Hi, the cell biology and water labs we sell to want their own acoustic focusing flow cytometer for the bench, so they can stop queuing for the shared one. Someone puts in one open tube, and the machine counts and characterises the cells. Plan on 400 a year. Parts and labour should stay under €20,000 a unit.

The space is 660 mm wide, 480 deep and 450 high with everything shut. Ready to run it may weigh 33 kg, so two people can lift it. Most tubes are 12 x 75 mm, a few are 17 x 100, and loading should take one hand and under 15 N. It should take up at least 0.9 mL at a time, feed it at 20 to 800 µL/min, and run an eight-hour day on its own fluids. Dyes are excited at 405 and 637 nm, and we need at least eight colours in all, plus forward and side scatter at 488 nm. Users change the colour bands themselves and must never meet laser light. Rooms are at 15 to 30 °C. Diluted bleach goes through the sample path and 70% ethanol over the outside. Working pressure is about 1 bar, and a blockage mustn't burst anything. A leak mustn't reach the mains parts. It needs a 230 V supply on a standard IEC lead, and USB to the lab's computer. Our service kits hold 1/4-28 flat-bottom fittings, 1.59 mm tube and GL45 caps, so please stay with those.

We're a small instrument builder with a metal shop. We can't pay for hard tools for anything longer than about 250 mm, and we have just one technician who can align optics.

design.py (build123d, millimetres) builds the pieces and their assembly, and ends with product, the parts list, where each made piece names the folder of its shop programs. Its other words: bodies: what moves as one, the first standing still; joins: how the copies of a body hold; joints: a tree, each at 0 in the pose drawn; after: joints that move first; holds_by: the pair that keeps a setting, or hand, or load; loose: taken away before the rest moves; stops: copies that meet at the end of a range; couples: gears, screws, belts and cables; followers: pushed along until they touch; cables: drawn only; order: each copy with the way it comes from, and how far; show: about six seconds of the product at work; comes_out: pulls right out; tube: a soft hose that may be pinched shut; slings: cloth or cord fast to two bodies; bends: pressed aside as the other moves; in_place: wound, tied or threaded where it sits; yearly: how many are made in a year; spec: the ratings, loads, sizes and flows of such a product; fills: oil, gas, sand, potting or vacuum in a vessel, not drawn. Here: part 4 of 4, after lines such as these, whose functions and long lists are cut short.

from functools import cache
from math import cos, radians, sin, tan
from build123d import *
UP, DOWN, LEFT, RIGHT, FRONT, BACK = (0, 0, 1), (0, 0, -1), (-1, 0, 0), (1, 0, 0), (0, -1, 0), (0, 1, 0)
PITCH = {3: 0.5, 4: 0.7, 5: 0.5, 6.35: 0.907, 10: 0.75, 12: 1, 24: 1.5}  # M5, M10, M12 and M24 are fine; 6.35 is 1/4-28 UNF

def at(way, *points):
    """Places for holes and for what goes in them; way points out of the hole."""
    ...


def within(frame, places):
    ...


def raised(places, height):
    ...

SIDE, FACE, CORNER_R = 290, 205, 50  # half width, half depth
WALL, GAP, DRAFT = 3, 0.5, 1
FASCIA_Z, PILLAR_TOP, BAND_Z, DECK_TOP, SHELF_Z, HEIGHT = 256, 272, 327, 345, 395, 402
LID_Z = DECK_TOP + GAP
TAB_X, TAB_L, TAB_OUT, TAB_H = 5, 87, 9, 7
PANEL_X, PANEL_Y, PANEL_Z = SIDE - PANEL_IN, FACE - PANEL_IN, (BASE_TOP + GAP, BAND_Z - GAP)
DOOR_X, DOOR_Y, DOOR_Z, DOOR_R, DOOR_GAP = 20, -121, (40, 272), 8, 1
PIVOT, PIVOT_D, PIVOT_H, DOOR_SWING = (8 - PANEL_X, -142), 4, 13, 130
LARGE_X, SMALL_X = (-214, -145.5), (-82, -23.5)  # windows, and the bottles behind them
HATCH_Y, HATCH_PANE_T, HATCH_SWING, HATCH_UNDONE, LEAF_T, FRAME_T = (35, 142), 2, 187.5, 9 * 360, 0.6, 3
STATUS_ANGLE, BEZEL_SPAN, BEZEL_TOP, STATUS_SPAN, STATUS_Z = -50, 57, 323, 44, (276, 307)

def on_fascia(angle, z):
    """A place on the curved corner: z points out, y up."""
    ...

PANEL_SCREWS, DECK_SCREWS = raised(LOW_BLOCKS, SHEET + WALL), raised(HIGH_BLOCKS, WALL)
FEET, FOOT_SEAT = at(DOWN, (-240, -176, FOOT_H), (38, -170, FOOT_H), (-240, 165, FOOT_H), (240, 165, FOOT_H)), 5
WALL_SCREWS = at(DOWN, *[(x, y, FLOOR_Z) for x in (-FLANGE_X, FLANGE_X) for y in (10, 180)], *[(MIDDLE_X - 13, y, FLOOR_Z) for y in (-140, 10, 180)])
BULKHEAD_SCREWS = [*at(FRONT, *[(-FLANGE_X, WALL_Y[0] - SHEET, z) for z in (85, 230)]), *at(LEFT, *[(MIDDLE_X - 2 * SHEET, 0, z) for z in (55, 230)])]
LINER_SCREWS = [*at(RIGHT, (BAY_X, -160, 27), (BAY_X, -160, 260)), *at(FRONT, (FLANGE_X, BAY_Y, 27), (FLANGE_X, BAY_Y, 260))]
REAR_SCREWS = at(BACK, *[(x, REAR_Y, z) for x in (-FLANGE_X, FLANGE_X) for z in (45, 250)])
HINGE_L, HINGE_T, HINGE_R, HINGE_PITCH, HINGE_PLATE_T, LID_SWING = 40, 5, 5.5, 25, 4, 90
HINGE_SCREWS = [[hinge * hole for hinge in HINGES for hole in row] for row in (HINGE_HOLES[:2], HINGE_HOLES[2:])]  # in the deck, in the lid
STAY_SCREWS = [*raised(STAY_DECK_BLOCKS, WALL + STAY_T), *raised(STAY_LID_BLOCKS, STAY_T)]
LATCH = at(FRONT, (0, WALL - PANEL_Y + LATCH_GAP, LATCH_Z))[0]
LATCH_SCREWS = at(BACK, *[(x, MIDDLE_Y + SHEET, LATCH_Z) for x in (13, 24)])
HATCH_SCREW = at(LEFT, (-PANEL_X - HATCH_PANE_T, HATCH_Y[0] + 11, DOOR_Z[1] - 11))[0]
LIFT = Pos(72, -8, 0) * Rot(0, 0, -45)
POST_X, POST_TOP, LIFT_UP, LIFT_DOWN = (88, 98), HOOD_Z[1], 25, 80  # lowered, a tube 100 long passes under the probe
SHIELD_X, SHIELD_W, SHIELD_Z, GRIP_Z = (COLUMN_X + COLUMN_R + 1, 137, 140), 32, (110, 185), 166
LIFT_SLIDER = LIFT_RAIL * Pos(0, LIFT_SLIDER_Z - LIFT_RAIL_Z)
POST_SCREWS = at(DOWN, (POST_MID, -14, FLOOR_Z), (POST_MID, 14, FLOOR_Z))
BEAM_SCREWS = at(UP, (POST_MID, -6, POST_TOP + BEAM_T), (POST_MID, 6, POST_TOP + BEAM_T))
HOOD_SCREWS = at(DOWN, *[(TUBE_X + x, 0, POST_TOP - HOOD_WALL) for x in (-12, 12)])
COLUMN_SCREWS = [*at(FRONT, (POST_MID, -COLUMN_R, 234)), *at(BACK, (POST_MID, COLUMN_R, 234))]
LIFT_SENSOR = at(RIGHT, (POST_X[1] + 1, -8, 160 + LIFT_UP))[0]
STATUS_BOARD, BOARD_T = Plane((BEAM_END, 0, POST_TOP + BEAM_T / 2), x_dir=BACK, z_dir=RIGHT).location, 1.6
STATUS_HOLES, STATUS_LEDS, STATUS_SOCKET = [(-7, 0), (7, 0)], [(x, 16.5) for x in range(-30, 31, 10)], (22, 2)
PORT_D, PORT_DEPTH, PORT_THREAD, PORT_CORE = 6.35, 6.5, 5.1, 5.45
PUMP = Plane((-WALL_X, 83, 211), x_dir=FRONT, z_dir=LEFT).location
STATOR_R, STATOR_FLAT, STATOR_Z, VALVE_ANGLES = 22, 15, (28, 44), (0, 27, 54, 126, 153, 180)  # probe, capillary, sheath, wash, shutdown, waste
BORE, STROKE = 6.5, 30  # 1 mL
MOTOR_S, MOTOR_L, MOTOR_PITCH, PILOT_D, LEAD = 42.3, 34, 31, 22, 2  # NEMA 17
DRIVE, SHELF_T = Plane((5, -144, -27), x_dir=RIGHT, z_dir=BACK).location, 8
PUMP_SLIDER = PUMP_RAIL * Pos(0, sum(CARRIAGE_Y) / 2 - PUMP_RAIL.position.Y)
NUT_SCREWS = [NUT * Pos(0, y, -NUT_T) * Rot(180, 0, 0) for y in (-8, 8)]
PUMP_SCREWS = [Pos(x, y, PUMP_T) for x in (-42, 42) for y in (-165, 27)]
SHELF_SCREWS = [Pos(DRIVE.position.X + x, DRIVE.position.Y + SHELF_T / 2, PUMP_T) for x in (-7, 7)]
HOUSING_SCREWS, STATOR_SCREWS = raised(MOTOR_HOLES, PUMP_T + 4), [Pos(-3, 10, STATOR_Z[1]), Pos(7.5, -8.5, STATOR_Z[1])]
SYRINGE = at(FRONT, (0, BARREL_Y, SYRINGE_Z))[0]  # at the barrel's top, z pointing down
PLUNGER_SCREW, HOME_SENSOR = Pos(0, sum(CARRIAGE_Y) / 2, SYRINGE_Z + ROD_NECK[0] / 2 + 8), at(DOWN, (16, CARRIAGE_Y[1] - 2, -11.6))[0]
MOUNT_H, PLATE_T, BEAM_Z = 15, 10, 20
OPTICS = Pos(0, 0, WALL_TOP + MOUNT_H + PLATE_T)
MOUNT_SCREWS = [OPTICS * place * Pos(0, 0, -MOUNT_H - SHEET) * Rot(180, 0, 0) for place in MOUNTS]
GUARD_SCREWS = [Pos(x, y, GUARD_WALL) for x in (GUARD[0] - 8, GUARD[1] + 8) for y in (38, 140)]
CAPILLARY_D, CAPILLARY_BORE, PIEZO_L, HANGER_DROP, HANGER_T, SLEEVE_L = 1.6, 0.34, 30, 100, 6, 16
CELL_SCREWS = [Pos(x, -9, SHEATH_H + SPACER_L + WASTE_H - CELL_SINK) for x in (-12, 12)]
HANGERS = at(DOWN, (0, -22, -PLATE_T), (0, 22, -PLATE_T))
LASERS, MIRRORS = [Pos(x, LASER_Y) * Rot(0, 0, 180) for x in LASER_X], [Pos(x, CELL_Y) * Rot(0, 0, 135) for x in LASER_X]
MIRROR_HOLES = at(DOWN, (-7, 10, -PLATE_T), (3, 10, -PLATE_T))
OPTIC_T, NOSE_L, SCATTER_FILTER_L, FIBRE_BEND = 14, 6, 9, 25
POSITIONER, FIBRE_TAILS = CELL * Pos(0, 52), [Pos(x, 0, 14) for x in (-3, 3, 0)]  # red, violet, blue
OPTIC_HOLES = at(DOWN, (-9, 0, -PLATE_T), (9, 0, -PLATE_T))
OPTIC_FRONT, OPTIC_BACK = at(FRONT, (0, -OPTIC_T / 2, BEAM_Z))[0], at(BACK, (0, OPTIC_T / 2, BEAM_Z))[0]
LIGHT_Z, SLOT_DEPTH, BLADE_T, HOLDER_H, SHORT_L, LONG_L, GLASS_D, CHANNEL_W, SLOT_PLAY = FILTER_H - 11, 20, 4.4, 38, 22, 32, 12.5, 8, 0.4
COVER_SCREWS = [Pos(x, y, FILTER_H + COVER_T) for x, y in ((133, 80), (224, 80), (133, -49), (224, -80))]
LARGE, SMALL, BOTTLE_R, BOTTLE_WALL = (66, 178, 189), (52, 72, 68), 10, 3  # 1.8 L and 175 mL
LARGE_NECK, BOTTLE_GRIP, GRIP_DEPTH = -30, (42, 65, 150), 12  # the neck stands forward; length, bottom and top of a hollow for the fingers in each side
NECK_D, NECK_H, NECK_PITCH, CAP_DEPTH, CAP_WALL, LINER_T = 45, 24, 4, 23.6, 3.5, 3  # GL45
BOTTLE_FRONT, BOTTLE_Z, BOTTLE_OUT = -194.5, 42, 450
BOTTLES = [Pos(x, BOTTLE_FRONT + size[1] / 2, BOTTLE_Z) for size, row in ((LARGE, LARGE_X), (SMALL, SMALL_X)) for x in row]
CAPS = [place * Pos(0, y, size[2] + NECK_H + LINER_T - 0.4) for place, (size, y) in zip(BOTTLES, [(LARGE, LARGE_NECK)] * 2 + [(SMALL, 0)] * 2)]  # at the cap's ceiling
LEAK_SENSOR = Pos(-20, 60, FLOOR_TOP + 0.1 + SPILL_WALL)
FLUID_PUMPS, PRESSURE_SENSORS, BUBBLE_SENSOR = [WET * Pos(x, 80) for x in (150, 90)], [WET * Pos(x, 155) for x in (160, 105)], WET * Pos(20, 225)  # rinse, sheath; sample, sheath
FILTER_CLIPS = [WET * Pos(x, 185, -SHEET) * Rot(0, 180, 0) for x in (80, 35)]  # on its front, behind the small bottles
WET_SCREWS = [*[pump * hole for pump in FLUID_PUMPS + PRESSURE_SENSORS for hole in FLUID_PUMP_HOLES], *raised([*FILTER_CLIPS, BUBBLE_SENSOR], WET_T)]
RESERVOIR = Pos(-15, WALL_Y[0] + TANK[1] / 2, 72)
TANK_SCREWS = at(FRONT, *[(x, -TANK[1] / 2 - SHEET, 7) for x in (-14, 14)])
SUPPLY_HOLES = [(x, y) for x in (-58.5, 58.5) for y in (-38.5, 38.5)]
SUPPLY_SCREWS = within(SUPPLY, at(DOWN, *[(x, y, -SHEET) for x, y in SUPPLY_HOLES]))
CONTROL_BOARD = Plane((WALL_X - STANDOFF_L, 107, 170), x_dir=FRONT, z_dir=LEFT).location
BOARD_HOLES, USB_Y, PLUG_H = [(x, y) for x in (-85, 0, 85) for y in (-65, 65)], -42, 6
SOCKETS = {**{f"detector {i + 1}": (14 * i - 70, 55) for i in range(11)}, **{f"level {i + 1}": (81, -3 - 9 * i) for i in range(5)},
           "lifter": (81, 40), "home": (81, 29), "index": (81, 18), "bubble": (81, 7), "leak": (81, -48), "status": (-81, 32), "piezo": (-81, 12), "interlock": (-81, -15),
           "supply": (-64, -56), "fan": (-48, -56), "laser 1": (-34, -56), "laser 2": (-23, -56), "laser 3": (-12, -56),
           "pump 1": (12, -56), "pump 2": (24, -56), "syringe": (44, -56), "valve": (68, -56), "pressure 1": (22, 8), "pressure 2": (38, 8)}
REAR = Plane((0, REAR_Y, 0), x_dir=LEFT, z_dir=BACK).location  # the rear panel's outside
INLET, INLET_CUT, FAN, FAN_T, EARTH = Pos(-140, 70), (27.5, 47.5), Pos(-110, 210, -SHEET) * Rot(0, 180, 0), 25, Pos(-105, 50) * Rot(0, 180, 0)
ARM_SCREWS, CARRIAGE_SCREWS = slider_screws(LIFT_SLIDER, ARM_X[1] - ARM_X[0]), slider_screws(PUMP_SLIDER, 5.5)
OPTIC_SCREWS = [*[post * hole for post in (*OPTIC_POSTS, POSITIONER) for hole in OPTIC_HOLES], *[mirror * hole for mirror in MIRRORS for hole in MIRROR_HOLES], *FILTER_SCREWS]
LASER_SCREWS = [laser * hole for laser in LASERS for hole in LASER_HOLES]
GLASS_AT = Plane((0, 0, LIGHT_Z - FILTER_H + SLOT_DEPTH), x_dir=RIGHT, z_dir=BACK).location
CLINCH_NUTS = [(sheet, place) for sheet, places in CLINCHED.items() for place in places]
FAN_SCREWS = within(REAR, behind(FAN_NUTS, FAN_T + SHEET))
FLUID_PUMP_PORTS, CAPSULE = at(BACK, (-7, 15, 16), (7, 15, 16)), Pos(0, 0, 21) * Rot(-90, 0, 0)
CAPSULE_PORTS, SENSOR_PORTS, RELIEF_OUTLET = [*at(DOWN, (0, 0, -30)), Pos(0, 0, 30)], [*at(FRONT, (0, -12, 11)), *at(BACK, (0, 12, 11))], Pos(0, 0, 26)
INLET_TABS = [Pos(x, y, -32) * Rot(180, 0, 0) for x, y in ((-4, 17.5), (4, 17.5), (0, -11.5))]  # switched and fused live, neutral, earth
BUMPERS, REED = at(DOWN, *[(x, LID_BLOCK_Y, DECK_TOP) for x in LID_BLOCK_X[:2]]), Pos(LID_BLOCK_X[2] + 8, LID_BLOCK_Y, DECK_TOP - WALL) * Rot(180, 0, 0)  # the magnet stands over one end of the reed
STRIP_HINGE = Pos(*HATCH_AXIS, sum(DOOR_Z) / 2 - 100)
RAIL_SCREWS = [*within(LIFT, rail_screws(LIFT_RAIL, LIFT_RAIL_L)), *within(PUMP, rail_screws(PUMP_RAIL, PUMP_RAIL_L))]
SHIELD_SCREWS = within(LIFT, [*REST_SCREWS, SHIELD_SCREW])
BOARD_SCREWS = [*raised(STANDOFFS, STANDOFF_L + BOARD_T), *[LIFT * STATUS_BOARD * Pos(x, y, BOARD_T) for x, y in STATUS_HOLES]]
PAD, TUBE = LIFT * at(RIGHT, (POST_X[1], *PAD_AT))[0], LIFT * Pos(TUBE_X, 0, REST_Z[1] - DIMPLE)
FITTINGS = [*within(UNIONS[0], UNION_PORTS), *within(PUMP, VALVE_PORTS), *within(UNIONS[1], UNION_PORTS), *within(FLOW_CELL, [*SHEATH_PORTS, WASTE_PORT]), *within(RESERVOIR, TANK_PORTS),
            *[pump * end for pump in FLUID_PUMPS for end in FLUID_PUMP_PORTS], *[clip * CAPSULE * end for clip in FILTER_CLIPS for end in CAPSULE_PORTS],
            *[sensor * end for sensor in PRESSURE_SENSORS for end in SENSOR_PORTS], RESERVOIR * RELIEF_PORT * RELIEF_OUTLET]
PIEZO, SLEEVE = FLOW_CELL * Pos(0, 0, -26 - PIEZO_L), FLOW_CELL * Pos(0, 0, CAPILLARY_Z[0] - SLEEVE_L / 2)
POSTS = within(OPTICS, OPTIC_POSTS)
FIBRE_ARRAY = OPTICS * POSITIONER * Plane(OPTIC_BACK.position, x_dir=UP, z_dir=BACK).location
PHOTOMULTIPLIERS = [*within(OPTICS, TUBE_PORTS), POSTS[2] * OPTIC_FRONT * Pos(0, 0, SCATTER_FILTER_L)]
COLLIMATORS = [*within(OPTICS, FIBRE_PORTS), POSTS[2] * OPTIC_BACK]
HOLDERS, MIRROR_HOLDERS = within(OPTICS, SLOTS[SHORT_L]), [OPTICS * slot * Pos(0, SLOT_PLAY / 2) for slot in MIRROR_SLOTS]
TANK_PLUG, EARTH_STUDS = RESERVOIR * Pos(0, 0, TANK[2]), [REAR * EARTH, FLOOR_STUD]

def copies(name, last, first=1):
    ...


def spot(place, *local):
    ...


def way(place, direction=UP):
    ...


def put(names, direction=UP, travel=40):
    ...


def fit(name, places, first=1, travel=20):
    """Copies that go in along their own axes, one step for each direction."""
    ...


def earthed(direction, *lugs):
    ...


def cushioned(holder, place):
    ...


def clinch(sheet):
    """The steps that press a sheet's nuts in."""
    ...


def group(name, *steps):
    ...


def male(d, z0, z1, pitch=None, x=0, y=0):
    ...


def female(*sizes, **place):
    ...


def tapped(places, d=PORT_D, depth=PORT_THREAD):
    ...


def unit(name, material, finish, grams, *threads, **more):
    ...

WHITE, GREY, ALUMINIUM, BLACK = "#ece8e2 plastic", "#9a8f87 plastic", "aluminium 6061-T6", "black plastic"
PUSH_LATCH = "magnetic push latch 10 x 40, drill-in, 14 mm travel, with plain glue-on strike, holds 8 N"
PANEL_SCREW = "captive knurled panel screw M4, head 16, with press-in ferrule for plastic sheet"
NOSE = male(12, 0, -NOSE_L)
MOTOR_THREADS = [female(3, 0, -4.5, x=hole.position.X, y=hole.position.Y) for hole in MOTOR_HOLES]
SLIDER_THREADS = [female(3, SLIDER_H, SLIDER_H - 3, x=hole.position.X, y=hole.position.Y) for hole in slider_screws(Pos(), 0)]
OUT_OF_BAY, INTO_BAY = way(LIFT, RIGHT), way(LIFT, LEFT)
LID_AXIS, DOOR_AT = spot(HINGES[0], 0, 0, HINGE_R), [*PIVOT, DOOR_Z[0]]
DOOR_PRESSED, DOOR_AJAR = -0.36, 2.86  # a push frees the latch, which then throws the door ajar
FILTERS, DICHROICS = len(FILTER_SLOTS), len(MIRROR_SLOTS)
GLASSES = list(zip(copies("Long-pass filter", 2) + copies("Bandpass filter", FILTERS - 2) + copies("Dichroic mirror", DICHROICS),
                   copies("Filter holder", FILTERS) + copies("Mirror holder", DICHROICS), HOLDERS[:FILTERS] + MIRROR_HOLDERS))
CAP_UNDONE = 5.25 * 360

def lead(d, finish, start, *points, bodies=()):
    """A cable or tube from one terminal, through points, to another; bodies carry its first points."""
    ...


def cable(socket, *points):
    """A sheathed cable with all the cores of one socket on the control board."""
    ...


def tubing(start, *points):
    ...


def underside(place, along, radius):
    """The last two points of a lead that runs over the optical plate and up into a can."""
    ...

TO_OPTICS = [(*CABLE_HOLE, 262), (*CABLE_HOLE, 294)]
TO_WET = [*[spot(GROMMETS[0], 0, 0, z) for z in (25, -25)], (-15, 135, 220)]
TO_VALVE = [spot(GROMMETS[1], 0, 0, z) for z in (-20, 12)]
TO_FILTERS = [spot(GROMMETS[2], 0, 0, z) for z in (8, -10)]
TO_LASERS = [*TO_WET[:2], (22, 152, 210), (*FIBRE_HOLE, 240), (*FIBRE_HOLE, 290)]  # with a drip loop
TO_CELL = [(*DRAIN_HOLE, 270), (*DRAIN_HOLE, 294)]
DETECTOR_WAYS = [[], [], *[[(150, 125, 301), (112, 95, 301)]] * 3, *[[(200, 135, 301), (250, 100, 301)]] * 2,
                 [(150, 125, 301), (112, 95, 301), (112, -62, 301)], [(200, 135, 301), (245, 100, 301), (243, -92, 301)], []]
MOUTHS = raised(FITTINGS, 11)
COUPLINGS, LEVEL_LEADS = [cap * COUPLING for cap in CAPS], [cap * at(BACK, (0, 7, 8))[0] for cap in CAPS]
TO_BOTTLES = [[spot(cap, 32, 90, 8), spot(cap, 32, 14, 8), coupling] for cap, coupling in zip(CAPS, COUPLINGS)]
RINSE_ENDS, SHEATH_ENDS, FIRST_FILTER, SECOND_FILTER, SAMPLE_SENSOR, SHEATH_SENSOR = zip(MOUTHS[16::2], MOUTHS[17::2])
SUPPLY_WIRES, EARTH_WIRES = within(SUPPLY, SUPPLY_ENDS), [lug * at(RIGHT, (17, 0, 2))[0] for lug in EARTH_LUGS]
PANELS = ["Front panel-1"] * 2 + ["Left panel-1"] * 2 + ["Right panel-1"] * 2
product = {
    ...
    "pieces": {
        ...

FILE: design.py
        "Clinch nut": {"bought": "CLINCH M4"}, "Board standoff": {"bought": "STANDOFF M3x25"}, "Door standoff": {"bought": "STANDOFF M4x6"}, "Tray peg": {"bought": "STANDOFF M4x8"},
        "Earth stud": {"bought": "STUD M4x12"}, "Earth nut": {"bought": "ISO4032 M4"}, "Fan nut": {"bought": "ISO10511 M4"}, "Mount washer": {"bought": "ISO7089 M4"},
        "Bumper": {"bought": "FOOT 10x3"}, "Interlock magnet": {"bought": "MAGNET 8x2"}, "Catch magnet": {"bought": "MAGNET 12x2"},
        "O-ring": {"bought": "ORING 2.5x1", "material": "rubber FKM"}, "Plunger O-ring": {"bought": "ORING 4.8x1", "material": "rubber FKM"},
        "Barrel seal": unit("flat sealing washer 8 x 2 x 1", "rubber FKM", "black rubber", 0.1),
        "Capillary sleeve": unit("connector sleeve for tube 1.6, 4 x 16, 10 bar", "rubber FKM", "black rubber", 0.3),
        "Catch plate": unit("self-adhesive steel disc 15 x 0.8, for a magnet", "zinc steel", "white paint", 1.1),
        "Earth washer": unit("serrated lock washer M4, DIN 6798 A", "spring steel", "zinc steel", 0.15),
        "Foot": unit("rubber foot 30 x 12, screw hole M4, 15 kg", "rubber", "black rubber", 10),
        "Grommet": unit("rubber grommet for a 25 mm hole, 25 x 19, 2 mm panel", "rubber", "black rubber", 3),
        "Thumb screw": unit("knurled thumb screw M4 x 8, with collar, head 16 x 9.5", "steel", "blackened steel", 8, male(4, 0, -8)),
        "Captive screw": unit(PANEL_SCREW, "steel", "blackened steel", 7, male(4, 0, -8)),
        "Screw ferrule": unit(PANEL_SCREW, "steel", "blackened steel", 3),
        "Latch barrel": unit(PUSH_LATCH, "POM", "grey plastic", 2.6),
        "Latch plunger": unit(PUSH_LATCH, "POM", "white plastic", 0.7),
        "Latch magnet": unit(PUSH_LATCH, "NdFeB magnet", "nickel", 1.4),
        "Door strike": unit(PUSH_LATCH, "zinc steel", "zinc steel", 2.1),
        **dict.fromkeys(("Hinge deck leaf", "Hinge lid leaf"), unit("torque hinge 40 x 40, 0.8 N m, for M4", "zinc die-cast", "light grey paint", 32)),
        "Lid stay": unit("lid stay strap 15 x 220, with eyelets", "fabric", "grey fabric", 4),
        **dict.fromkeys(("Strip hinge frame leaf", "Strip hinge door leaf"), unit("self-adhesive cranked piano hinge 22 x 0.6, 200 long", "stainless steel 304", "grey paint", 15)),
        "Interlock switch": unit("magnetic reed safety switch 24 V 0.5 A, self-adhesive", "PA6", BLACK, 6),
        "Lifter rail": unit("profile rail and carriage miniature 9, 140 long", "bearing steel", "ground steel", 53),
        "Lifter slider": unit("profile rail and carriage miniature 9, 140 long", "bearing steel", "ground steel", 16, *SLIDER_THREADS),
        "Pump rail": unit("profile rail and carriage miniature 9, 80 long", "bearing steel", "ground steel", 30),
        "Pump slider": unit("profile rail and carriage miniature 9, 80 long", "bearing steel", "ground steel", 16, *SLIDER_THREADS),
        "Position sensor": unit("inductive proximity sensor M5 x 0.5, 24 V 0.2 W, range 1.5", "stainless steel 303", "stainless steel", 4, male(5, 0, -25)),
        "Sensor nut": unit("thin lock nut M5 x 0.5, 7 across flats", "stainless steel 303", "stainless steel", 0.4, female(5, 0, 2)),
        "Sample tube": unit("round-bottom tube 12 x 75", "PS", "clear", 2.5, prop=True),
        "Syringe motor": unit("lead screw stepper motor 17 x 34, Tr8 x 2, 100 long, 24 V 6 W", "laminated steel", "black paint", 170, *MOTOR_THREADS),
        "Lead screw": unit("lead screw stepper motor 17 x 34, Tr8 x 2, 100 long, 24 V 6 W", "stainless steel 304", "rolled steel", 100, male(8, 3, 100, LEAD)),
        "Lead nut": unit("flanged lead screw nut Tr8 x 2", "brass", "brass", 14, female(8, -5, 10, LEAD)),
        "Valve motor": unit("NEMA 17 stepper motor with index encoder, D shaft 5, 0.26 N m, 24 V 6 W", "laminated steel", "black paint", 170, *MOTOR_THREADS),
        "Valve shaft": unit("NEMA 17 stepper motor with index encoder, D shaft 5, 0.26 N m, 24 V 6 W", "stainless steel 303", "ground steel", 65),
        "Thrust bearing": unit("miniature thrust ball bearing 5 x 12 x 4, stainless", "stainless steel 420", "stainless steel", 2),
        "Fitting": unit("flangeless nut and ferrule 1/4-28 for tube 1.59", "PEEK", "white plastic", 0.7, male(PORT_D, -5, 3)),
        "Rubber mount": unit("anti-vibration bobbin 15 x 15, M4 stud and M4 hole", "zinc steel", "black rubber", 7.6, male(4, 0, PLATE_T), female(4, -MOUNT_H, 4 - MOUNT_H)),  # rubber between two steel ends
        "Violet laser": unit("laser module 405 nm 50 mW, 5 V 2.5 W", "aluminium", "black paint", 190),
        "Blue laser": unit("laser module 488 nm 50 mW, 5 V 2.5 W", "aluminium", "black paint", 190),
        "Red laser": unit("laser module 637 nm 100 mW, 5 V 2.5 W", "aluminium", "black paint", 190),
        "Beam combiner": unit("dichroic beam combiner 20 x 15 x 3", "glass", "clear", 2),
        "Mirror mount": unit("clear-edge kinematic mirror mount, two lockable screws M3 x 0.2", "aluminium", "black anodised aluminium", 24, *tapped(raised(MIRROR_HOLES, -PLATE_T), 4, 7)),
        "Lens positioner": unit("three-axis lens positioner M12 x 1, 1 mm travel, lockable screws M3 x 0.2", "aluminium", "black anodised aluminium", 42,
                                *tapped(raised(OPTIC_HOLES, -PLATE_T), 4, 7), *tapped([OPTIC_FRONT], 12, OPTIC_T)),
        "Fibre array": unit("linear fan-out of three fibres at 1.5 pitch, ferrule ends, swivel nose M12 x 1", "stainless steel 303", "stainless steel", 14, NOSE),
        "Scatter filter": unit("mounted bandpass filter 488/10 with attenuator, M12 x 1", "aluminium", "black paint", 4, NOSE, female(12, 2, SCATTER_FILTER_L)),
        "Focusing lens": unit("mounted achromat, f 50, M12 x 1", "aluminium", "black paint", 5, NOSE),
        "Collection lens": unit("mounted collection objective 10 x, gel coupled, NA 1.2, M12 x 1", "aluminium", "black paint", 35, NOSE),
        "Photodiode": unit("mounted silicon photodiode with 488 nm filter, M12 x 1", "aluminium", "black paint", 8, NOSE),
        "Photomultiplier": unit("photomultiplier module 5 V 0.03 W, M12 x 1", "aluminium", "black paint", 35, NOSE),
        "Collimator": unit("fibre collimator with ferrule clamp, M12 x 1", "stainless steel 303", "stainless steel", 12, NOSE),
        "Long-pass filter": unit("long-pass laser blocking filter 12.5 x 2", "glass", "clear", 0.6),
        "Bandpass filter": unit("bandpass filter 12.5 x 2", "glass", "clear", 0.6),
        "Dichroic mirror": unit("dichroic long-pass mirror 18 x 12.5 x 2", "glass", "clear", 1.1),
        "Piezo": unit("grooved piezoceramic transducer 30 x 4 with pick-up electrode and thermistor, 2.5 MHz, 12 V 0.3 W", "PZT ceramic", "silver", 2.3),
        "Cell spacer": unit("aluminium round spacer M3 x 12, plain, outside 6", "aluminium", "aluminium", 0.7),
        "Hanger standoff": unit("threaded pillar M4 x 100, with stud", "brass", "nickel", 35, male(4, 0, -8), female(4, HANGER_DROP, HANGER_DROP - 8)),
        "Long pick-up": unit("pick-up tube 208 with plug-in level sensor and swivel elbow quick coupling, M10 x 0.75", "PP", "white plastic", 12, male(10, -4, CAP_WALL)),
        "Short pick-up": unit("pick-up tube 87 with plug-in level sensor and swivel elbow quick coupling, M10 x 0.75", "PP", "white plastic", 8, male(10, -4, CAP_WALL)),
        "Fluid pump": unit("diaphragm liquid pump 24 V 4 W, 100 mL/min, 3 bar, ports 1/4-28", "PP", BLACK, 110, *tapped(FLUID_PUMP_PORTS)),
        "Sheath pump": unit("micro gear metering pump with speed input, 24 V 4 W, 0.2 to 18 mL/min, 5 bar, ports 1/4-28", "PEEK", BLACK, 110, *tapped(FLUID_PUMP_PORTS)),  # it runs at 2 mL/min
        "Pressure sensor": unit("flow-through pressure sensor 0 to 7 bar, 3.3 V 0.01 W, ports 1/4-28", "PEEK", BLACK, 16, *tapped(SENSOR_PORTS)),  # a clog stops syringe and pump at 2.5 bar
        "Relief valve": unit("in-line relief valve 3 bar, 1/4-28", "PEEK", "#d8c9a8 plastic", 4, male(PORT_D, -5, 3), *tapped([RELIEF_OUTLET])),
        "Leak sensor": unit("self-adhesive leak sensor with two electrodes, 3.3 V", "ABS", BLACK, 4),
        "Filter clip": unit("spring clip for tube 25, screw hole M4", "PA6", BLACK, 3),
        "Capsule filter": unit("capsule filter 25 x 60, 0.2 micron, ports 1/4-28", "PP", "white plastic", 14, *tapped(CAPSULE_PORTS)),
        "Bubble sensor": unit("optical bubble sensor for tube 1.59, 5 V 0.1 W", "PC", BLACK, 5),
        "Level switch": unit("float switch with sealed plug M24 x 1.5, 24 V 0.5 A", "PP", "white plastic", 14, male(24, 0, -10)),
        "Power supply": unit("enclosed power supply 24 V 150 W, 6.5 A, 159 x 97 x 30", "aluminium", "aluminium", 480, *[female(3, 0, 2, x=x, y=y) for x, y in SUPPLY_HOLES]),
        "Mains inlet": unit("IEC appliance inlet with switch and fuse, C14, 10 A, snap-in, 2 mm, fuse T 3.15 A", "PA6", BLACK, 28),
        "Fan": unit("axial fan 80 x 80 x 25, 24 V 2.4 W, 64 m3/h", "PBT", BLACK, 74),
        "Weld stud": unit("capacitor discharge weld stud M4 x 8", "aluminium 5052-H32", "aluminium", 0.3, male(4, 1, 8)),
        "Earth terminal": unit("earth ring lug M4 for 1.5 mm2", "copper, tinned", "tin", 0.6),
    },
    "bodies": {
        "frame": ["Base-1"],
        "lifter": ["Lifter slider-1", "Lifter arm-1", *copies("Arm screw", 4), "Friction pad-1", "Friction spring-1", "Lifter shield-1", "Tube rest-1", *copies("Shield screw", 3), "Tube clip-1", "Clip screw-1"],
        "tube": ["Sample tube-1"],
        "lid": ["Lid-1", "Lid tab-1", *copies("Fixing block", 20, 15), "Interlock magnet-1", "Catch magnet-1", *copies("Hinge lid leaf", 4), *copies("Hinge plate", 4), *copies("Hinge screw", 16, 9), *copies("Stay screw", 4, 3)],
        "bottle door": ["Bottle door-1", *copies("Tall pane", 2), *copies("Short pane", 2), *copies("Pivot block", 4, 3), "Door strike-1", "Weld stud-1", "Earth terminal-5", "Earth washer-5", "Earth nut-5"],
        "latch": ["Latch plunger-1", "Latch magnet-1"],
        "syringe door": ["Syringe door-1", "Strip hinge door leaf-1", "Screw ferrule-1"],
        "door screw": ["Captive screw-1"],
        "lead screw": ["Lead screw-1"],
        "plunger": ["Syringe carriage-1", "Pump slider-1", *copies("Carriage screw", 4), "Lead nut-1", *copies("Nut screw", 2), "Plunger rod-1", "Plunger tip-1", "Plunger O-ring-1", "Thumb screw-1"],
        "rotor": ["Valve shaft-1", "Valve rotor-1", "Rotor pin-1", "Valve spring-1"],
        "bottle": ["Large bottle-2"],
        "cap": ["Bottle cap-2", "Cap liner-2", "Long pick-up-2"],
        "holder": ["Filter holder-11", "Bandpass filter-9"],
    },
    "joins": [
        *[[name, cover, "glue"] for name, cover in zip(copies("Fixing block", 20), PANELS * 2 + ["Left panel-1", "Right panel-1"] + ["Lid-1"] * 6)],
        *[[name, sheet, "weld"] for name, sheet in zip(copies("Pivot block", 4), ["Front panel-1"] * 2 + ["Bottle door-1"] * 2)],
        *[[f"Pivot pin-{i}", f"Pivot block-{i}", "glue"] for i in (1, 2)],
        *[[name, "Bottle door-1", "glue"] for name in (*copies("Tall pane", 2), *copies("Short pane", 2), "Door strike-1")],
        *[[name, "Door frame-1", "glue"] for name in ("Left panel-1", "Strip hinge frame leaf-1")],
        ["Strip hinge door leaf-1", "Syringe door-1", "glue"],
        *[[name, "Deck-1", "glue"] for name in ("Status bezel-1", "Status window-1", "Interlock switch-1", *copies("Bumper", 2), "Catch plate-1")],
        *[[name, "Lid-1", "glue"] for name in ("Lid tab-1", *copies("Hinge plate", 4))],
        ["Interlock magnet-1", "Fixing block-17", "glue"], ["Catch magnet-1", "Fixing block-18", "glue"], ["Leak sensor-1", "Leak tray-1", "glue"],
        ["Latch barrel-1", "Latch block-1", "press"], ["Screw ferrule-1", "Syringe door-1", "press"], ["Capillary sleeve-1", "Capillary-1", "press"],
        *[[f"Clinch nut-{i}", f"{sheet}-1", "press"] for i, (sheet, _) in enumerate(CLINCH_NUTS, 1)],  # these and the next three lines are clinched: the sheet flows into a groove
        ["Door standoff-1", "Door frame-1", "press"], ["Earth stud-1", "Rear panel-1", "press"], ["Earth stud-2", "Floor-1", "press"],
        *[[name, "Right wall-1", "press"] for name in copies("Board standoff", 6)],
        *[[name, "Floor-1", "press"] for name in copies("Tray peg", 2)],
        ["Grommet-1", "Middle wall-1", "snap"], ["Grommet-2", "Left wall-1", "snap"], ["Grommet-3", "Bulkhead-1", "snap"], ["Mains inlet-1", "Rear panel-1", "snap"],
        ["Weld stud-1", "Bottle door-1", "weld"], ["Weld stud-2", "Front panel-1", "weld"],
        *[[name, "Lifter post-1", "press"] for name in copies("Stop pin", 2)],
        ["Union-1", "Probe arm-1", "press"], ["Union-2", "Capillary hanger-1", "press"], ["Blocker peg-1", "Optical plate-1", "press"],
        ["Probe-1", "Fitting-2", "crimp"], ["Capillary-1", "Fitting-12", "crimp"],  # a ferrule grips as its nut is tightened, and can be undone
        ["Piezo-1", "Capillary-1", "glue"], ["Rotor pin-1", "Valve rotor-1", "press"], ["Syringe barrel-1", "Syringe nose-1", "glue"],
        *[[f"Beam combiner-{i}", f"Mirror mount-{i}", "glue"] for i in (1, 2, 3)],
        *[[glass, holder, "glue"] for glass, holder, _ in GLASSES],
        *[[f"Holder cushion-{i}", f"Mirror holder-{i}", "glue"] for i in range(1, DICHROICS + 1)],
        *[[name, "Filter block-1", "rests"] for name in copies("Filter holder", len(HOLDERS)) + copies("Mirror holder", DICHROICS) if name != "Filter holder-11"],
        *[[name, "Floor-1", "rests"] for name in ("Spill tray-1", "Drip tray-1", "Leak tray-1", "Syringe tray-1")],
        *[[name, "Spill tray-1", "rests"] for name in ("Large bottle-1", *copies("Small bottle", 2))],
        *[[f"Cap liner-{i}", f"Bottle cap-{i}", "press"] for i in (1, 2, 3, 4)],
        *[[f"Capsule filter-{i}", f"Filter clip-{i}", "clamp"] for i in (1, 2)],
    ],
    "joints": [
        {"name": "lifter", "type": "slide", "on": "frame", "moves": "lifter", "at": spot(LIFT * LIFT_SLIDER), "axis": DOWN, "range": [-LIFT_UP, LIFT_DOWN], "holds_by": ["Friction pad-1", "Lifter post-1"]},
        {"name": "tube", "type": "slide", "on": "lifter", "moves": "tube", "at": spot(TUBE), "axis": way(LIFT * Rot(0, 40, 0)), "range": [0, 95], "loose": True, "after": {"lifter": LIFT_DOWN}},
        {"name": "lid", "type": "hinge", "on": "frame", "moves": "lid", "at": LID_AXIS, "axis": LEFT, "range": [0, LID_SWING], "holds_by": ["Hinge lid leaf-1", "Hinge deck leaf-1"]},  # all four hinges hold, with 3.2 N m against the lid's 2.5; shut, the catch pulls with 8 N against 2 N of spring-back
        {"name": "bottle door", "type": "hinge", "on": "frame", "moves": "bottle door", "at": DOOR_AT, "axis": DOWN, "range": [DOOR_PRESSED, DOOR_SWING], "holds_by": "hand"},  # shut, the latch's magnet holds it with 8 N
        {"name": "latch", "type": "slide", "on": "frame", "moves": "latch", "at": spot(LATCH), "axis": FRONT, "range": [-1.8, 14]},
        {"name": "door screw", "type": "screw", "on": "syringe door", "moves": "door screw", "at": spot(HATCH_SCREW), "axis": LEFT, "pitch": PITCH[4], "range": [0, HATCH_UNDONE], "comes_out": True},  # off its thread, it stays in the ferrule
        {"name": "syringe door", "type": "hinge", "on": "frame", "moves": "syringe door", "at": spot(STRIP_HINGE), "axis": DOWN, "range": [0, HATCH_SWING], "holds_by": "hand", "after": {"door screw": HATCH_UNDONE}},
        {"name": "lead screw", "type": "hinge", "on": "frame", "moves": "lead screw", "at": spot(PUMP * DRIVE), "axis": UP, "range": [0, 360 * STROKE / LEAD]},
        {"name": "plunger", "type": "slide", "on": "frame", "moves": "plunger", "at": spot(PUMP * PUMP_SLIDER), "axis": DOWN, "range": [0, STROKE]},
        {"name": "valve", "type": "hinge", "on": "frame", "moves": "rotor", "at": spot(PUMP), "axis": LEFT},
        {"name": "bottle", "type": "slide", "on": "frame", "moves": "bottle", "at": spot(BOTTLES[1]), "axis": FRONT, "range": [0, BOTTLE_OUT], "loose": True, "after": {"bottle door": DOOR_SWING}},
        {"name": "cap", "type": "screw", "on": "bottle", "moves": "cap", "at": spot(CAPS[1]), "axis": UP, "pitch": NECK_PITCH, "range": [0, CAP_UNDONE], "comes_out": True, "after": {"bottle door": DOOR_SWING, "bottle": BOTTLE_OUT}},
        {"name": "holder", "type": "slide", "on": "frame", "moves": "holder", "at": spot(HOLDERS[10]), "axis": UP, "range": [0, 45], "comes_out": True, "holds_by": "hand", "after": {"lid": LID_SWING}},
    ],
    "stops": [
        {"joint": "lifter", "at": -LIFT_UP, "between": ["Lifter arm-1", "Stop pin-1"]},
        {"joint": "lifter", "at": LIFT_DOWN, "between": ["Lifter arm-1", "Stop pin-2"]},
        {"joint": "lid", "at": 0, "between": ["Fixing block-16", "Bumper-2"]},
        {"joint": "bottle door", "at": DOOR_PRESSED, "between": ["Door strike-1", "Latch barrel-1"]},
        {"joint": "bottle door", "at": DOOR_SWING, "between": ["Bottle door-1", "Front panel-1"]},
        {"joint": "syringe door", "at": 0, "between": ["Syringe door-1", "Door standoff-1"]},
        {"joint": "syringe door", "at": HATCH_SWING, "between": ["Syringe door-1", "Left panel-1"]},
        {"joint": "holder", "at": 0, "between": ["Filter holder-11", "Filter block-1"]},
        *[{"joint": "plunger", "at": end, "between": ["Syringe carriage-1", "Pump plate-1"]} for end in (0, STROKE)],
    ],
    "couples": [{"follows": "plunger", "drive": "lead screw", "ratio": LEAD / 360, "between": ["Lead nut-1", "Lead screw-1"]}],
    "followers": [{"joint": "latch", "between": ["Latch magnet-1", "Door strike-1"], "toward": 1}],
    "slings": [[name, "frame", "lid"] for name in copies("Lid stay", 2)],
    "bends": [["Tube clip-1", "Sample tube-1"]],
    "fills": [{"in": "Large bottle-2", "of": "water", "litres": 1.8}],  # focusing fluid; its weight presses the bottle on the tray
    "cables": [
        *[lead(2.6, colour, REAR * INLET * tab, (122, 150, 75 + 10 * i), SUPPLY_WIRES[i]) for i, (colour, tab) in enumerate(zip(("brown plastic", "blue plastic"), INLET_TABS))],
        lead(2.6, "green plastic", REAR * INLET * INLET_TABS[2], (135, 155, 45), (130, 185, 35), EARTH_WIRES[0]),
        lead(2.6, "green plastic", EARTH_WIRES[1], (106, 175, 85), SUPPLY_WIRES[2]),
        lead(2.6, "green plastic", EARTH_WIRES[4], (-273, -128, 45), (-266, -140, 28), EARTH_WIRES[2], bodies=["bottle door"] * 2),
        lead(2.6, "green plastic", EARTH_WIRES[5], (-276, -84, 36), EARTH_WIRES[3]),
        *[lead(2.6, colour, SUPPLY_WIRES[i], (135, 160, 112 + i), CONTROL_BOARD * Pos(*SOCKETS["supply"], BOARD_T + PLUG_H) * Pos(x, 0)) for i, x, colour in ((3, 2, BLACK), (5, -2, "red plastic"))],
        cable("fan", REAR * FAN * at(FRONT, (0, -40, 12))[0]),
        *[cable(f"detector {i}", *TO_OPTICS, *points, *underside(place, 22, 11)) for i, (place, points) in enumerate(zip(PHOTOMULTIPLIERS, DETECTOR_WAYS), 1)],
        cable("detector 11", *TO_LASERS, (25, 150, 302), (68, 100, 301), *underside(POSTS[1] * OPTIC_FRONT, 9, 8)),
        *[cable(f"laser {i}", *TO_LASERS, (-15, 158, 305), spot(laser, -14, -51, 15), laser * at(FRONT, (0, -35, 15))[0]) for i, laser in enumerate(within(OPTICS, LASERS), 1)],
        cable("piezo", (155, 160, 190), *TO_WET[:2], (25, 80, 245), PIEZO * at(BACK, (0, 3, 6))[0]),
        cable("interlock", (150, 160, 170), *TO_WET, (-20, 50, 258), (-40, -25, 270), (-110, -160, 325), REED * at(RIGHT, (14, 0, 3))[0]),
        cable("status", (160, 40, 255), (175, -13, 278), (228, -85, 278), spot(LIFT * STATUS_BOARD, 42, 4, 10), LIFT * STATUS_BOARD * Pos(*STATUS_SOCKET, BOARD_T + PLUG_H)),
        cable("lifter", (140, 30, 255), (120, -13, 278), spot(LIFT, 50, -8, 265), spot(LIFT, 50, -8, 180), LIFT * LIFT_SENSOR * Pos(0, 0, -25) * Rot(180, 0, 0)),
        cable("home", *TO_WET, (-100, 50, 232), *TO_VALVE, (-245, 25, 170), PUMP * HOME_SENSOR * Pos(0, 0, -25) * Rot(180, 0, 0)),
        *[cable(socket, *TO_WET, (-120, 130, z), motor * at(DOWN, (0, y, -MOTOR_L))[0]) for socket, motor, y, z in (("valve", PUMP, -12, 205), ("index", PUMP, 12, 220))],
        cable("syringe", *TO_WET, (-110, 100, 70), PUMP * DRIVE * at(BACK, (0, MOTOR_S / 2, -28))[0]),
        *[cable(f"pump {i}", *TO_WET, spot(pump, -10, 15, 100), pump * Pos(0, 0, 64)) for i, pump in enumerate(FLUID_PUMPS, 1)],
        cable("bubble", *TO_WET, (-20, 50, 225), BUBBLE_SENSOR * Pos(19, 0, 12)),
        *[cable(f"level {i}", *TO_WET, (-20, 50, 250), (0.7 * place.position.X, -25, 258), spot(place, 0, 0, 45), place) for i, place in enumerate(LEVEL_LEADS, 1)],
        cable("level 5", *TO_WET, (-10, 40, 185), TANK_PLUG * Pos(0, 0, 7)),
        cable("leak", *TO_WET, (-20, 70, 90), LEAK_SENSOR * Pos(0, 0, 5)),
        *[cable(f"pressure {i}", *TO_WET, spot(sensor, -10, 15, 55), sensor * Pos(0, 0, 18)) for i, sensor in enumerate(PRESSURE_SENSORS, 1)],
        *[lead(2, "yellow plastic", FIBRE_ARRAY * tail, *TO_LASERS[::-1], (150, y + 15, 272), (205, y, 277), (x, y - 3, z - 2 * FIBRE_BEND), (x + FIBRE_BEND, y - 3, z - FIBRE_BEND), end)
          for tail, end in zip(FIBRE_TAILS, raised(COLLIMATORS, 16)) for x, y, z in [end.position]],  # one fibre for each laser
        tubing(MOUTHS[0], (172, -126, 305), (105, -100, 290), (60, -45, 279), (-25, -16, 262), *[spot(BUBBLE_SENSOR, 14, y, 9) for y in (10, -10)], (-70, 15, 215), *TO_VALVE, (-251, 28, 218), MOUTHS[2]),
        tubing(MOUTHS[8], SLEEVE * Rot(180, 0, 0)),  # this free length and the sleeve keep the hanger from bending the glass
        tubing(MOUTHS[9], (-25, 52, 140), (-135, 25, 118), SAMPLE_SENSOR[0]),
        tubing(SAMPLE_SENSOR[1], (-168, 8, 220), *TO_VALVE, (-251, 35, 236), MOUTHS[3]),
        tubing(MOUTHS[15], (28, 20, 110), (-20, 50, 160), (-130, 45, 225), *TO_VALVE, (-251, 50, 252), MOUTHS[4]),
        *[tubing(MOUTHS[5 + i], (-245, 110 + 15 * i, 262), (-232, 50, 255), *TO_VALVE[::-1], (-170, 5, 255), (x, -30, 258), *TO_BOTTLES[2 + i]) for i, x in enumerate(SMALL_X)],
        tubing(MOUTHS[7], (-248, 140, 235), (-232, 60, 262), *TO_VALVE[::-1], (-150, 25, 180), RINSE_ENDS[0]),
        tubing(RINSE_ENDS[1], (-180, 15, 150), (-178, -5, 255), *TO_BOTTLES[0]),
        tubing(MOUTHS[12], *TO_CELL[::-1], (-150, -10, 262), *TO_BOTTLES[0]),
        tubing(MOUTHS[-1], (52, 15, 140), (35, 8, 250), (-150, -10, 258), *TO_BOTTLES[0]),
        tubing(SHEATH_ENDS[0], (-75, 12, 170), (-90, -5, 255), *TO_BOTTLES[1]),
        tubing(SHEATH_ENDS[1], (-80, 12, 122), *TO_FILTERS, FIRST_FILTER[0]),
        tubing(FIRST_FILTER[1], (-72, -13, 254), (-62, 15, 220), (-62, 10, 135), MOUTHS[13]),
        tubing(MOUTHS[14], (-62, 9, 105), *TO_FILTERS, SECOND_FILTER[0]),
        tubing(SECOND_FILTER[1], (-55, -13, 254), (-100, 2, 220), SHEATH_SENSOR[1]),
        tubing(SHEATH_SENSOR[0], (-90, 22, 120), (-50, 32, 170), (-10, 18, 240), *TO_CELL, MOUTHS[10]),
    ],
    "spec": {
        "size": [2 * SIDE + 12, 430, HEIGHT], "grams": 29000, "volts": 230, "watts": 150,
        "mates": [["Valve stator-1", "1/4-28 port"], ["Union-1", "1/4-28 port"], ["Syringe nose-1", "1/4-28 fitting"], ["Large bottle-1", "GL45 neck"], ["Bottle cap-2", "GL45 cap"]],
        "wetted": ["Probe-1", "Union-1", "Valve stator-1", "Valve rotor-1", "Syringe nose-1", "Syringe barrel-1", "Plunger tip-1", "Plunger O-ring-1", "Barrel seal-1",
                   "Pressure sensor-1", "Capillary sleeve-1", "Capillary-1", "Sheath manifold-1", "Cuvette-1", "O-ring-1", "Waste manifold-1", "Large bottle-1"],
        "meets": ["water", "bleach"], "range_c": [15, 30], "bar": 3,
        "work": [{"drive": "lead screw", "by": "motor", "out": "plunger", "travel": STROKE, "newtons": 25, "rated": 130}],
        "loads": [{"in": "Syringe barrel-1", "bar": 3}, {"in": "Reservoir-1", "bar": 3}],
        "flows": [{"of": "water", "bar": 3, "in": spot(MOUTHS[2], 0, 0, -1), "out": spot(PUMP * SYRINGE, 0, 0, -1), "open": {"valve": 0}, "shut": {"valve": 90}, "bore": 0.5}],
        "acts": [
            {"act": "door", "joint": "bottle door", "from": DOOR_AJAR, "to": 100, "grip": "Bottle door-1", "at": [DOOR_X - 6, WALL - PANEL_Y, 150], "hold": "Base-1",
             "by": [["Latch magnet-1", "Door strike-1"]], "curve": [[DOOR_AJAR, 7.5], [DOOR_AJAR + 0.4, 2], [DOOR_AJAR + 2, 0.3], [100, 0.3]], "source": "worked"},
            {"act": "drawer", "joint": "bottle", "from": 0, "to": 200, "grip": "Large bottle-2", "at": spot(BOTTLES[1], LARGE[0] / 2 - GRIP_DEPTH, 18 - LARGE[1] / 2, 95), "hold": "Base-1",
             "by": [["Large bottle-2", "Spill tray-1"], "weight of the liquid"], "curve": [[0, 6], [5, 4.5], [200, 4.5]], "source": "worked"},
            {"act": "screw cap", "joint": "cap", "from": 0, "to": CAP_UNDONE, "grip": "Bottle cap-2", "at": spot(CAPS[1], NECK_D / 2 + CAP_WALL, 0, -10), "hold": "Large bottle-2",
             "by": [["Cap liner-2", "Large bottle-2"]], "curve": [[0, 1000], [36, 60], [CAP_UNDONE, 30]], "source": "worked"},
            {"act": "shut the door", "joint": "bottle door", "from": 100, "to": DOOR_PRESSED, "grip": "Bottle door-1", "at": [DOOR_X - 15, -PANEL_Y, 200], "hold": "Base-1",
             "by": [["Latch magnet-1", "Door strike-1"], "spring inside the bought push latch"], "curve": [[100, 0.3], [DOOR_AJAR + 1, 0.3], [DOOR_AJAR, 4], [DOOR_PRESSED, 10]], "source": "worked"},
            {"act": "lower the lifter", "joint": "lifter", "from": -LIFT_UP, "to": LIFT_DOWN, "grip": "Lifter shield-1", "at": spot(LIFT, SHIELD_X[2] - 5, 0, SHIELD_Z[1] - 5), "hold": "Base-1",
             "by": ["Friction spring-1", ["Friction pad-1", "Lifter post-1"]], "curve": [[-LIFT_UP, 9.5], [1 - LIFT_UP, 8], [LIFT_DOWN, 8]], "source": "worked"},
            {"act": "tube from hole", "joint": "tube", "from": 0, "to": 35, "grip": "Sample tube-1", "at": spot(TUBE, 0, 0, 60), "hold": "Base-1",
             "by": [["Tube clip-1", "Sample tube-1"]], "curve": [[0, 1.1], [4.5, 1.2], [15, 0], [16.5, -0.15], [20, 0.02], [35, 0.02]], "source": "worked"},
            {"act": "raise the lifter", "joint": "lifter", "from": LIFT_DOWN, "to": -LIFT_UP, "grip": "Lifter shield-1", "at": spot(LIFT, SHIELD_X[2] - 5, 0, SHIELD_Z[1] - 5), "hold": "Base-1",
             "by": ["Friction spring-1", ["Friction pad-1", "Lifter post-1"]], "curve": [[LIFT_DOWN, 12.5], [LIFT_DOWN - 1, 11], [-LIFT_UP, 11]], "source": "worked"},
            {"act": "lift the lid", "joint": "lid", "from": 0, "to": LID_SWING, "grip": "Lid tab-1", "at": [TAB_X, -FACE - 4, LID_Z], "hold": "Base-1",
             "by": ["bought torque hinges", "Catch magnet-1"], "curve": [[0, 22], [1, 14], [45, 11], [LID_SWING, 7]], "source": "worked"},
            {"act": "pull a filter holder", "joint": "holder", "from": 0, "to": 45, "grip": "Filter holder-11", "at": spot(HOLDERS[10], 0, 0, HOLDER_H - 6), "hold": "Base-1",
             "by": [["Filter holder-11", "Filter block-1"]], "curve": [[0, 0.1], [45, 0.05]], "source": "worked"},
            {"act": "undo the thumb screw", "joint": "door screw", "from": 0, "to": HATCH_UNDONE, "grip": "Captive screw-1", "at": spot(HATCH_SCREW, 8, 0, 10.5), "hold": "Base-1",
             "by": [["Captive screw-1", "Screw ferrule-1"]], "curve": [[0, 120], [30, 5], [HATCH_UNDONE, 5]], "source": "worked"},
            {"act": "open the syringe door", "joint": "syringe door", "from": 0, "to": 90, "grip": "Captive screw-1", "at": spot(HATCH_SCREW, 8, 0, 10.5), "hold": "Base-1",
             "by": ["bought piano hinge"], "curve": [[0, 0.5], [90, 0.3]], "source": "worked"},
        ],
    },

    "order": [
        put("Base"), group("floor", put("Floor"), *clinch("Floor"), put("Tray peg-1, Tray peg-2, Earth stud-2", DOWN, 15), *earthed(UP, 3, 4)), put("@floor"), *fit("Foot", FEET), *fit("Foot screw", FEET),
        group("left wall", put("Left wall"), *clinch("Left wall"), put("Grommet-2", LEFT)),
        group("right wall", put("Right wall"), *clinch("Right wall"), put(copies("Board standoff", 6), RIGHT, 30), put("Control board", LEFT), *fit("Board screw", BOARD_SCREWS[:6])),
        group("middle wall", put("Middle wall"), *clinch("Middle wall"), put("Grommet-1", RIGHT), put("Power supply", RIGHT), *fit("Supply screw", SUPPLY_SCREWS),
              put("Latch block", FRONT), *fit("Latch screw", LATCH_SCREWS), put("Latch barrel, Latch plunger, Latch magnet", FRONT, 45)),
        *[put(f"@{side} wall", UP, 60) for side in ("left", "right", "middle")], *fit("Wall screw", WALL_SCREWS),
        group("leak tray", put("Leak tray"), put("Leak sensor")), put("@leak tray", UP, 270), put("Syringe tray"),
        group("bulkhead", put("Bulkhead"), *clinch("Bulkhead"), put("Grommet-3, Fluid pump, Sheath pump, Pressure sensor-1, Pressure sensor-2, Bubble sensor", BACK), *fit("Filter clip", FILTER_CLIPS), *fit("Wet screw", WET_SCREWS, travel=40),
              put(copies("Capsule filter", 2)), put("Reservoir", BACK), *fit("Tank screw", within(RESERVOIR, TANK_SCREWS)), put("Level switch", UP, 50), put("Relief valve", RIGHT, 15), *fit("Fitting", FITTINGS[13:], 14, 10)),
        put("@bulkhead", UP, 260), *fit("Bulkhead screw", BULKHEAD_SCREWS),
        group("syringe", put("Syringe nose"), put("Barrel seal", DOWN), put("Syringe barrel", DOWN), group("plunger", put("Plunger rod"), put("Plunger tip"), put("Plunger O-ring")), put("@plunger", DOWN, 50)),
        group("pump", put("Pump plate"), put("Pump rail", RIGHT), *fit("Rail screw", RAIL_SCREWS[7:], 8), put("Pump slider", UP, 45), put("Position sensor-2", RIGHT), put("Sensor nut-2", LEFT),
              put("Valve motor, Valve shaft", RIGHT), put("Thrust bearing", LEFT), put("Valve spring", LEFT),
              group("rotor", put("Valve rotor"), put("Rotor pin")), put("@rotor", LEFT), put("Valve housing", LEFT), *fit("Housing screw", within(PUMP, HOUSING_SCREWS)),
              group("valve head", put("Valve stator"), put("@syringe", DOWN)), put("@valve head", LEFT), *fit("Stator screw", within(PUMP, STATOR_SCREWS), travel=30),
              group("carriage", put("Syringe carriage"), put("Lead nut", DOWN), *fit("Nut screw", within(PUMP, NUT_SCREWS))), {"put": ["@carriage"], "path": [[0, 0, -25], [60, 0, 0]]}, *fit("Carriage screw", within(PUMP, CARRIAGE_SCREWS)),
              put("Motor shelf", RIGHT), *fit("Shelf screw", within(PUMP, SHELF_SCREWS)), put("Syringe motor, Lead screw", DOWN, 110), *fit("Motor screw", [PUMP * DRIVE] * 4, travel=14),
              put("Thumb screw", LEFT), *fit("Fitting", FITTINGS[2:8], 3)),
        put("@pump", LEFT, 70), *fit("Pump screw", within(PUMP, PUMP_SCREWS)),
        put("Bay liner", UP, 270), *fit("Liner screw", LINER_SCREWS),
        group("lifter", put("Lifter post"), put("Lifter rail", OUT_OF_BAY), *fit("Rail screw", RAIL_SCREWS[:7]), put("Lifter slider", UP, 60), put("Position sensor-1", INTO_BAY), put("Sensor nut-1", INTO_BAY), put(copies("Stop pin", 2), OUT_OF_BAY),
              group("arm", put("Lifter arm"), put("Friction spring", INTO_BAY), put("Friction pad", INTO_BAY)), put("@arm", OUT_OF_BAY), *fit("Arm screw", within(LIFT, ARM_SCREWS)),
              put("Column", OUT_OF_BAY, 120), *fit("Column screw", within(LIFT, COLUMN_SCREWS)),
              group("shield", put("Lifter shield"), put("Tube rest", OUT_OF_BAY), *fit("Shield screw", SHIELD_SCREWS[:2])), put("@shield", OUT_OF_BAY), put("Shield screw-3", OUT_OF_BAY),
              put("Tube clip", OUT_OF_BAY), put("Clip screw", OUT_OF_BAY), put("Sample tube", UP, 80),
              group("head", put("Probe arm"), put("Union-1"), put("Probe", DOWN), put("Fitting-2", DOWN, 120), put("Fitting-1"), put("Status board", OUT_OF_BAY), *fit("Board screw", BOARD_SCREWS[6:], 7),
                    put("Hood", DOWN, 140), *fit("Hood screw", within(LIFT, HOOD_SCREWS))),
              put("@head", UP, 130), *fit("Beam screw", within(LIFT, BEAM_SCREWS))),
        put("@lifter", UP, 270), *fit("Post screw", within(LIFT, POST_SCREWS)),
        group("optics", put("Optical plate"), put(copies("Rubber mount", 4), DOWN), put("Blocker peg"), put("Violet laser, Blue laser, Red laser"), *fit("Laser screw", LASER_SCREWS),
              put("Sheath manifold"), put("O-ring-1"), put("Cuvette"), put("O-ring-2"), put(copies("Cell spacer", 2)), put("Waste manifold"), *fit("Cell screw", CELL_SCREWS, travel=55),
              *fit("Fitting", FITTINGS[10:13], 11), put("Capillary", DOWN, 45), put("Piezo", BACK), put("Capillary sleeve", DOWN), *fit("Hanger standoff", HANGERS),
              group("hanger", put("Capillary hanger"), put("Union-2"), put("Fitting-9"), put("Fitting-10", DOWN)), put("@hanger", DOWN), *fit("Hanger screw", HANGERS),
              put(copies("Mirror mount", 3)), put(copies("Beam combiner", 3)), group("focus", put("Optic post"), put("Focusing lens", LEFT)), put("@focus"),
              put(copies("Optic post", 3, 2)), put("Photodiode", RIGHT), put("Scatter filter", LEFT),
              group("lens", put("Lens positioner"), put("Collection lens", FRONT), put("Fibre array", BACK)), put("@lens", BACK), put("Filter block"), *fit("Optic screw", OPTIC_SCREWS), put("Filter cover"), *fit("Cover screw", COVER_SCREWS),
              *fit("Photomultiplier", PHOTOMULTIPLIERS, travel=10), *fit("Collimator", COLLIMATORS, travel=10), put("Laser cover", UP, 50), *fit("Laser cover screw", GUARD_SCREWS)),
        put("@optics", UP, 110), *[{"put": [f"{name}-{i}"], "path": [[0, 0, -10], [-place.position.X / 8, 0, 0], [0, 250, 0]]} for i, place in enumerate(MOUNT_SCREWS, 1) for name in ("Mount washer", "Mount screw")],
        group("rear", put("Rear panel"), *clinch("Rear panel"), put("Earth stud", BACK), *earthed(FRONT, 1, 2), put("Mains inlet", BACK), put("Fan", FRONT), *fit("Fan screw", FAN_SCREWS, travel=40), put(copies("Fan nut", 4), FRONT)),
        put("@rear", BACK, 50), *fit("Rear screw", REAR_SCREWS),
        {"put": ["Spill tray-1"], "path": [[0, 0, 26], [0, -220, 0]]},
        *[step for i, (bottle, pickup) in enumerate(zip(copies("Large bottle", 2) + copies("Small bottle", 2), copies("Long pick-up", 2) + copies("Short pick-up", 2)), 1)
          for step in (group(f"cap {i}", put(f"Bottle cap-{i}"), put(f"Cap liner-{i}", DOWN), put(pickup, UP, 220)), group(f"bottle {i}", put(bottle), put(f"@cap {i}", UP, 215)), put(f"@bottle {i}", FRONT, 200))],
        group("door", put("Bottle door"), put("Weld stud-1, Pivot block-3, Pivot block-4", RIGHT), put(copies("Tall pane", 2) + copies("Short pane", 2) + ["Door strike-1"], BACK, 10), *earthed(RIGHT, 5)),
        group("front", put("Front panel"), put("Weld stud-2, Pivot block-1, Pivot block-2", RIGHT), put("Fixing block-1, Fixing block-7", BACK), put("Fixing block-2, Fixing block-8", RIGHT), *earthed(RIGHT, 6),
              put("@door", FRONT), put("Pivot pin-1", DOWN), put("Pivot pin-2")),
        group("door frame", put("Door frame"), put("Door standoff", RIGHT)),
        group("left", put("Left panel"), put("@door frame", RIGHT), put("Fixing block-3, Fixing block-9, Fixing block-13", RIGHT), put("Fixing block-4, Fixing block-10", FRONT),
              put("Strip hinge frame leaf, Strip hinge door leaf", LEFT), {"put": ["Syringe door-1"], "path": [[0, -12, 0], [-20, 0, 0]]}, put("Screw ferrule, Captive screw", LEFT)),
        group("right", put("Right panel"), put("Fixing block-5, Fixing block-11, Fixing block-14", LEFT), put("Fixing block-6, Fixing block-12", FRONT)),
        {"put": ["@front"], "path": [[0, 0, 12], [0, -200, 0]]}, *[put(f"@{side}", UP, 330) for side in ("left", "right")], *fit("Panel screw", PANEL_SCREWS),
        group("deck", put("Deck"), put("Catch plate"), put("Interlock switch", DOWN), put(copies("Bumper", 2)), *[put(name, way(on_fascia(STATUS_ANGLE, 0))) for name in ("Status bezel", "Status window")]),
        put("@deck", UP, 100), *fit("Deck screw", DECK_SCREWS),
        *[step for glass, holder, place in GLASSES for step in (group(holder.lower(), put(holder), put(glass, way(place * GLASS_AT), 10), *cushioned(holder, place)), put(f"@{holder.lower()}"))],
        put(copies("Filter holder", len(HOLDERS), FILTERS + 1)),
        group("lid", put("Lid"), put("Lid tab", FRONT), put(copies("Fixing block", 18, 15), BACK), put("Fixing block-19", RIGHT), put("Fixing block-20", LEFT), put("Interlock magnet, Catch magnet", DOWN),
              put(copies("Hinge plate", 4), FRONT), *fit("Stay screw", STAY_SCREWS[2:], 3)),
        put(copies("Stay screw", 2)), put("@lid"), *[put(f"Hinge deck leaf-{i}, Hinge lid leaf-{i}", BACK) for i in (1, 2, 3, 4)], *fit("Hinge screw", HINGE_SCREWS[0] + HINGE_SCREWS[1]),
        {"put": copies("Lid stay", 2), "in_place": "tied"},  # the straps are screwed on with the lid open
        {"put": ["Drip tray-1"], "path": [[0, 0, 16], [150, -150, 0]]},
    ],
    "show": [
        {"move": {"lifter": LIFT_DOWN}, "seconds": 1},
        {"move": {"lifter": -LIFT_UP}, "seconds": 1},
        {"light": True, "seconds": 0.5},
        {"move": {"lead screw": 360 * STROKE / LEAD, "lid": 60, "bottle door": 90}, "seconds": 1.5},
        {"move": {"valve": VALVE_ANGLES[1]}, "seconds": 0.5},
        {"move": {"lead screw": 0, "lid": 0, "bottle door": 0}, "seconds": 1.5},
        {"move": {"lifter": 0}, "seconds": 0.5},
    ],
}
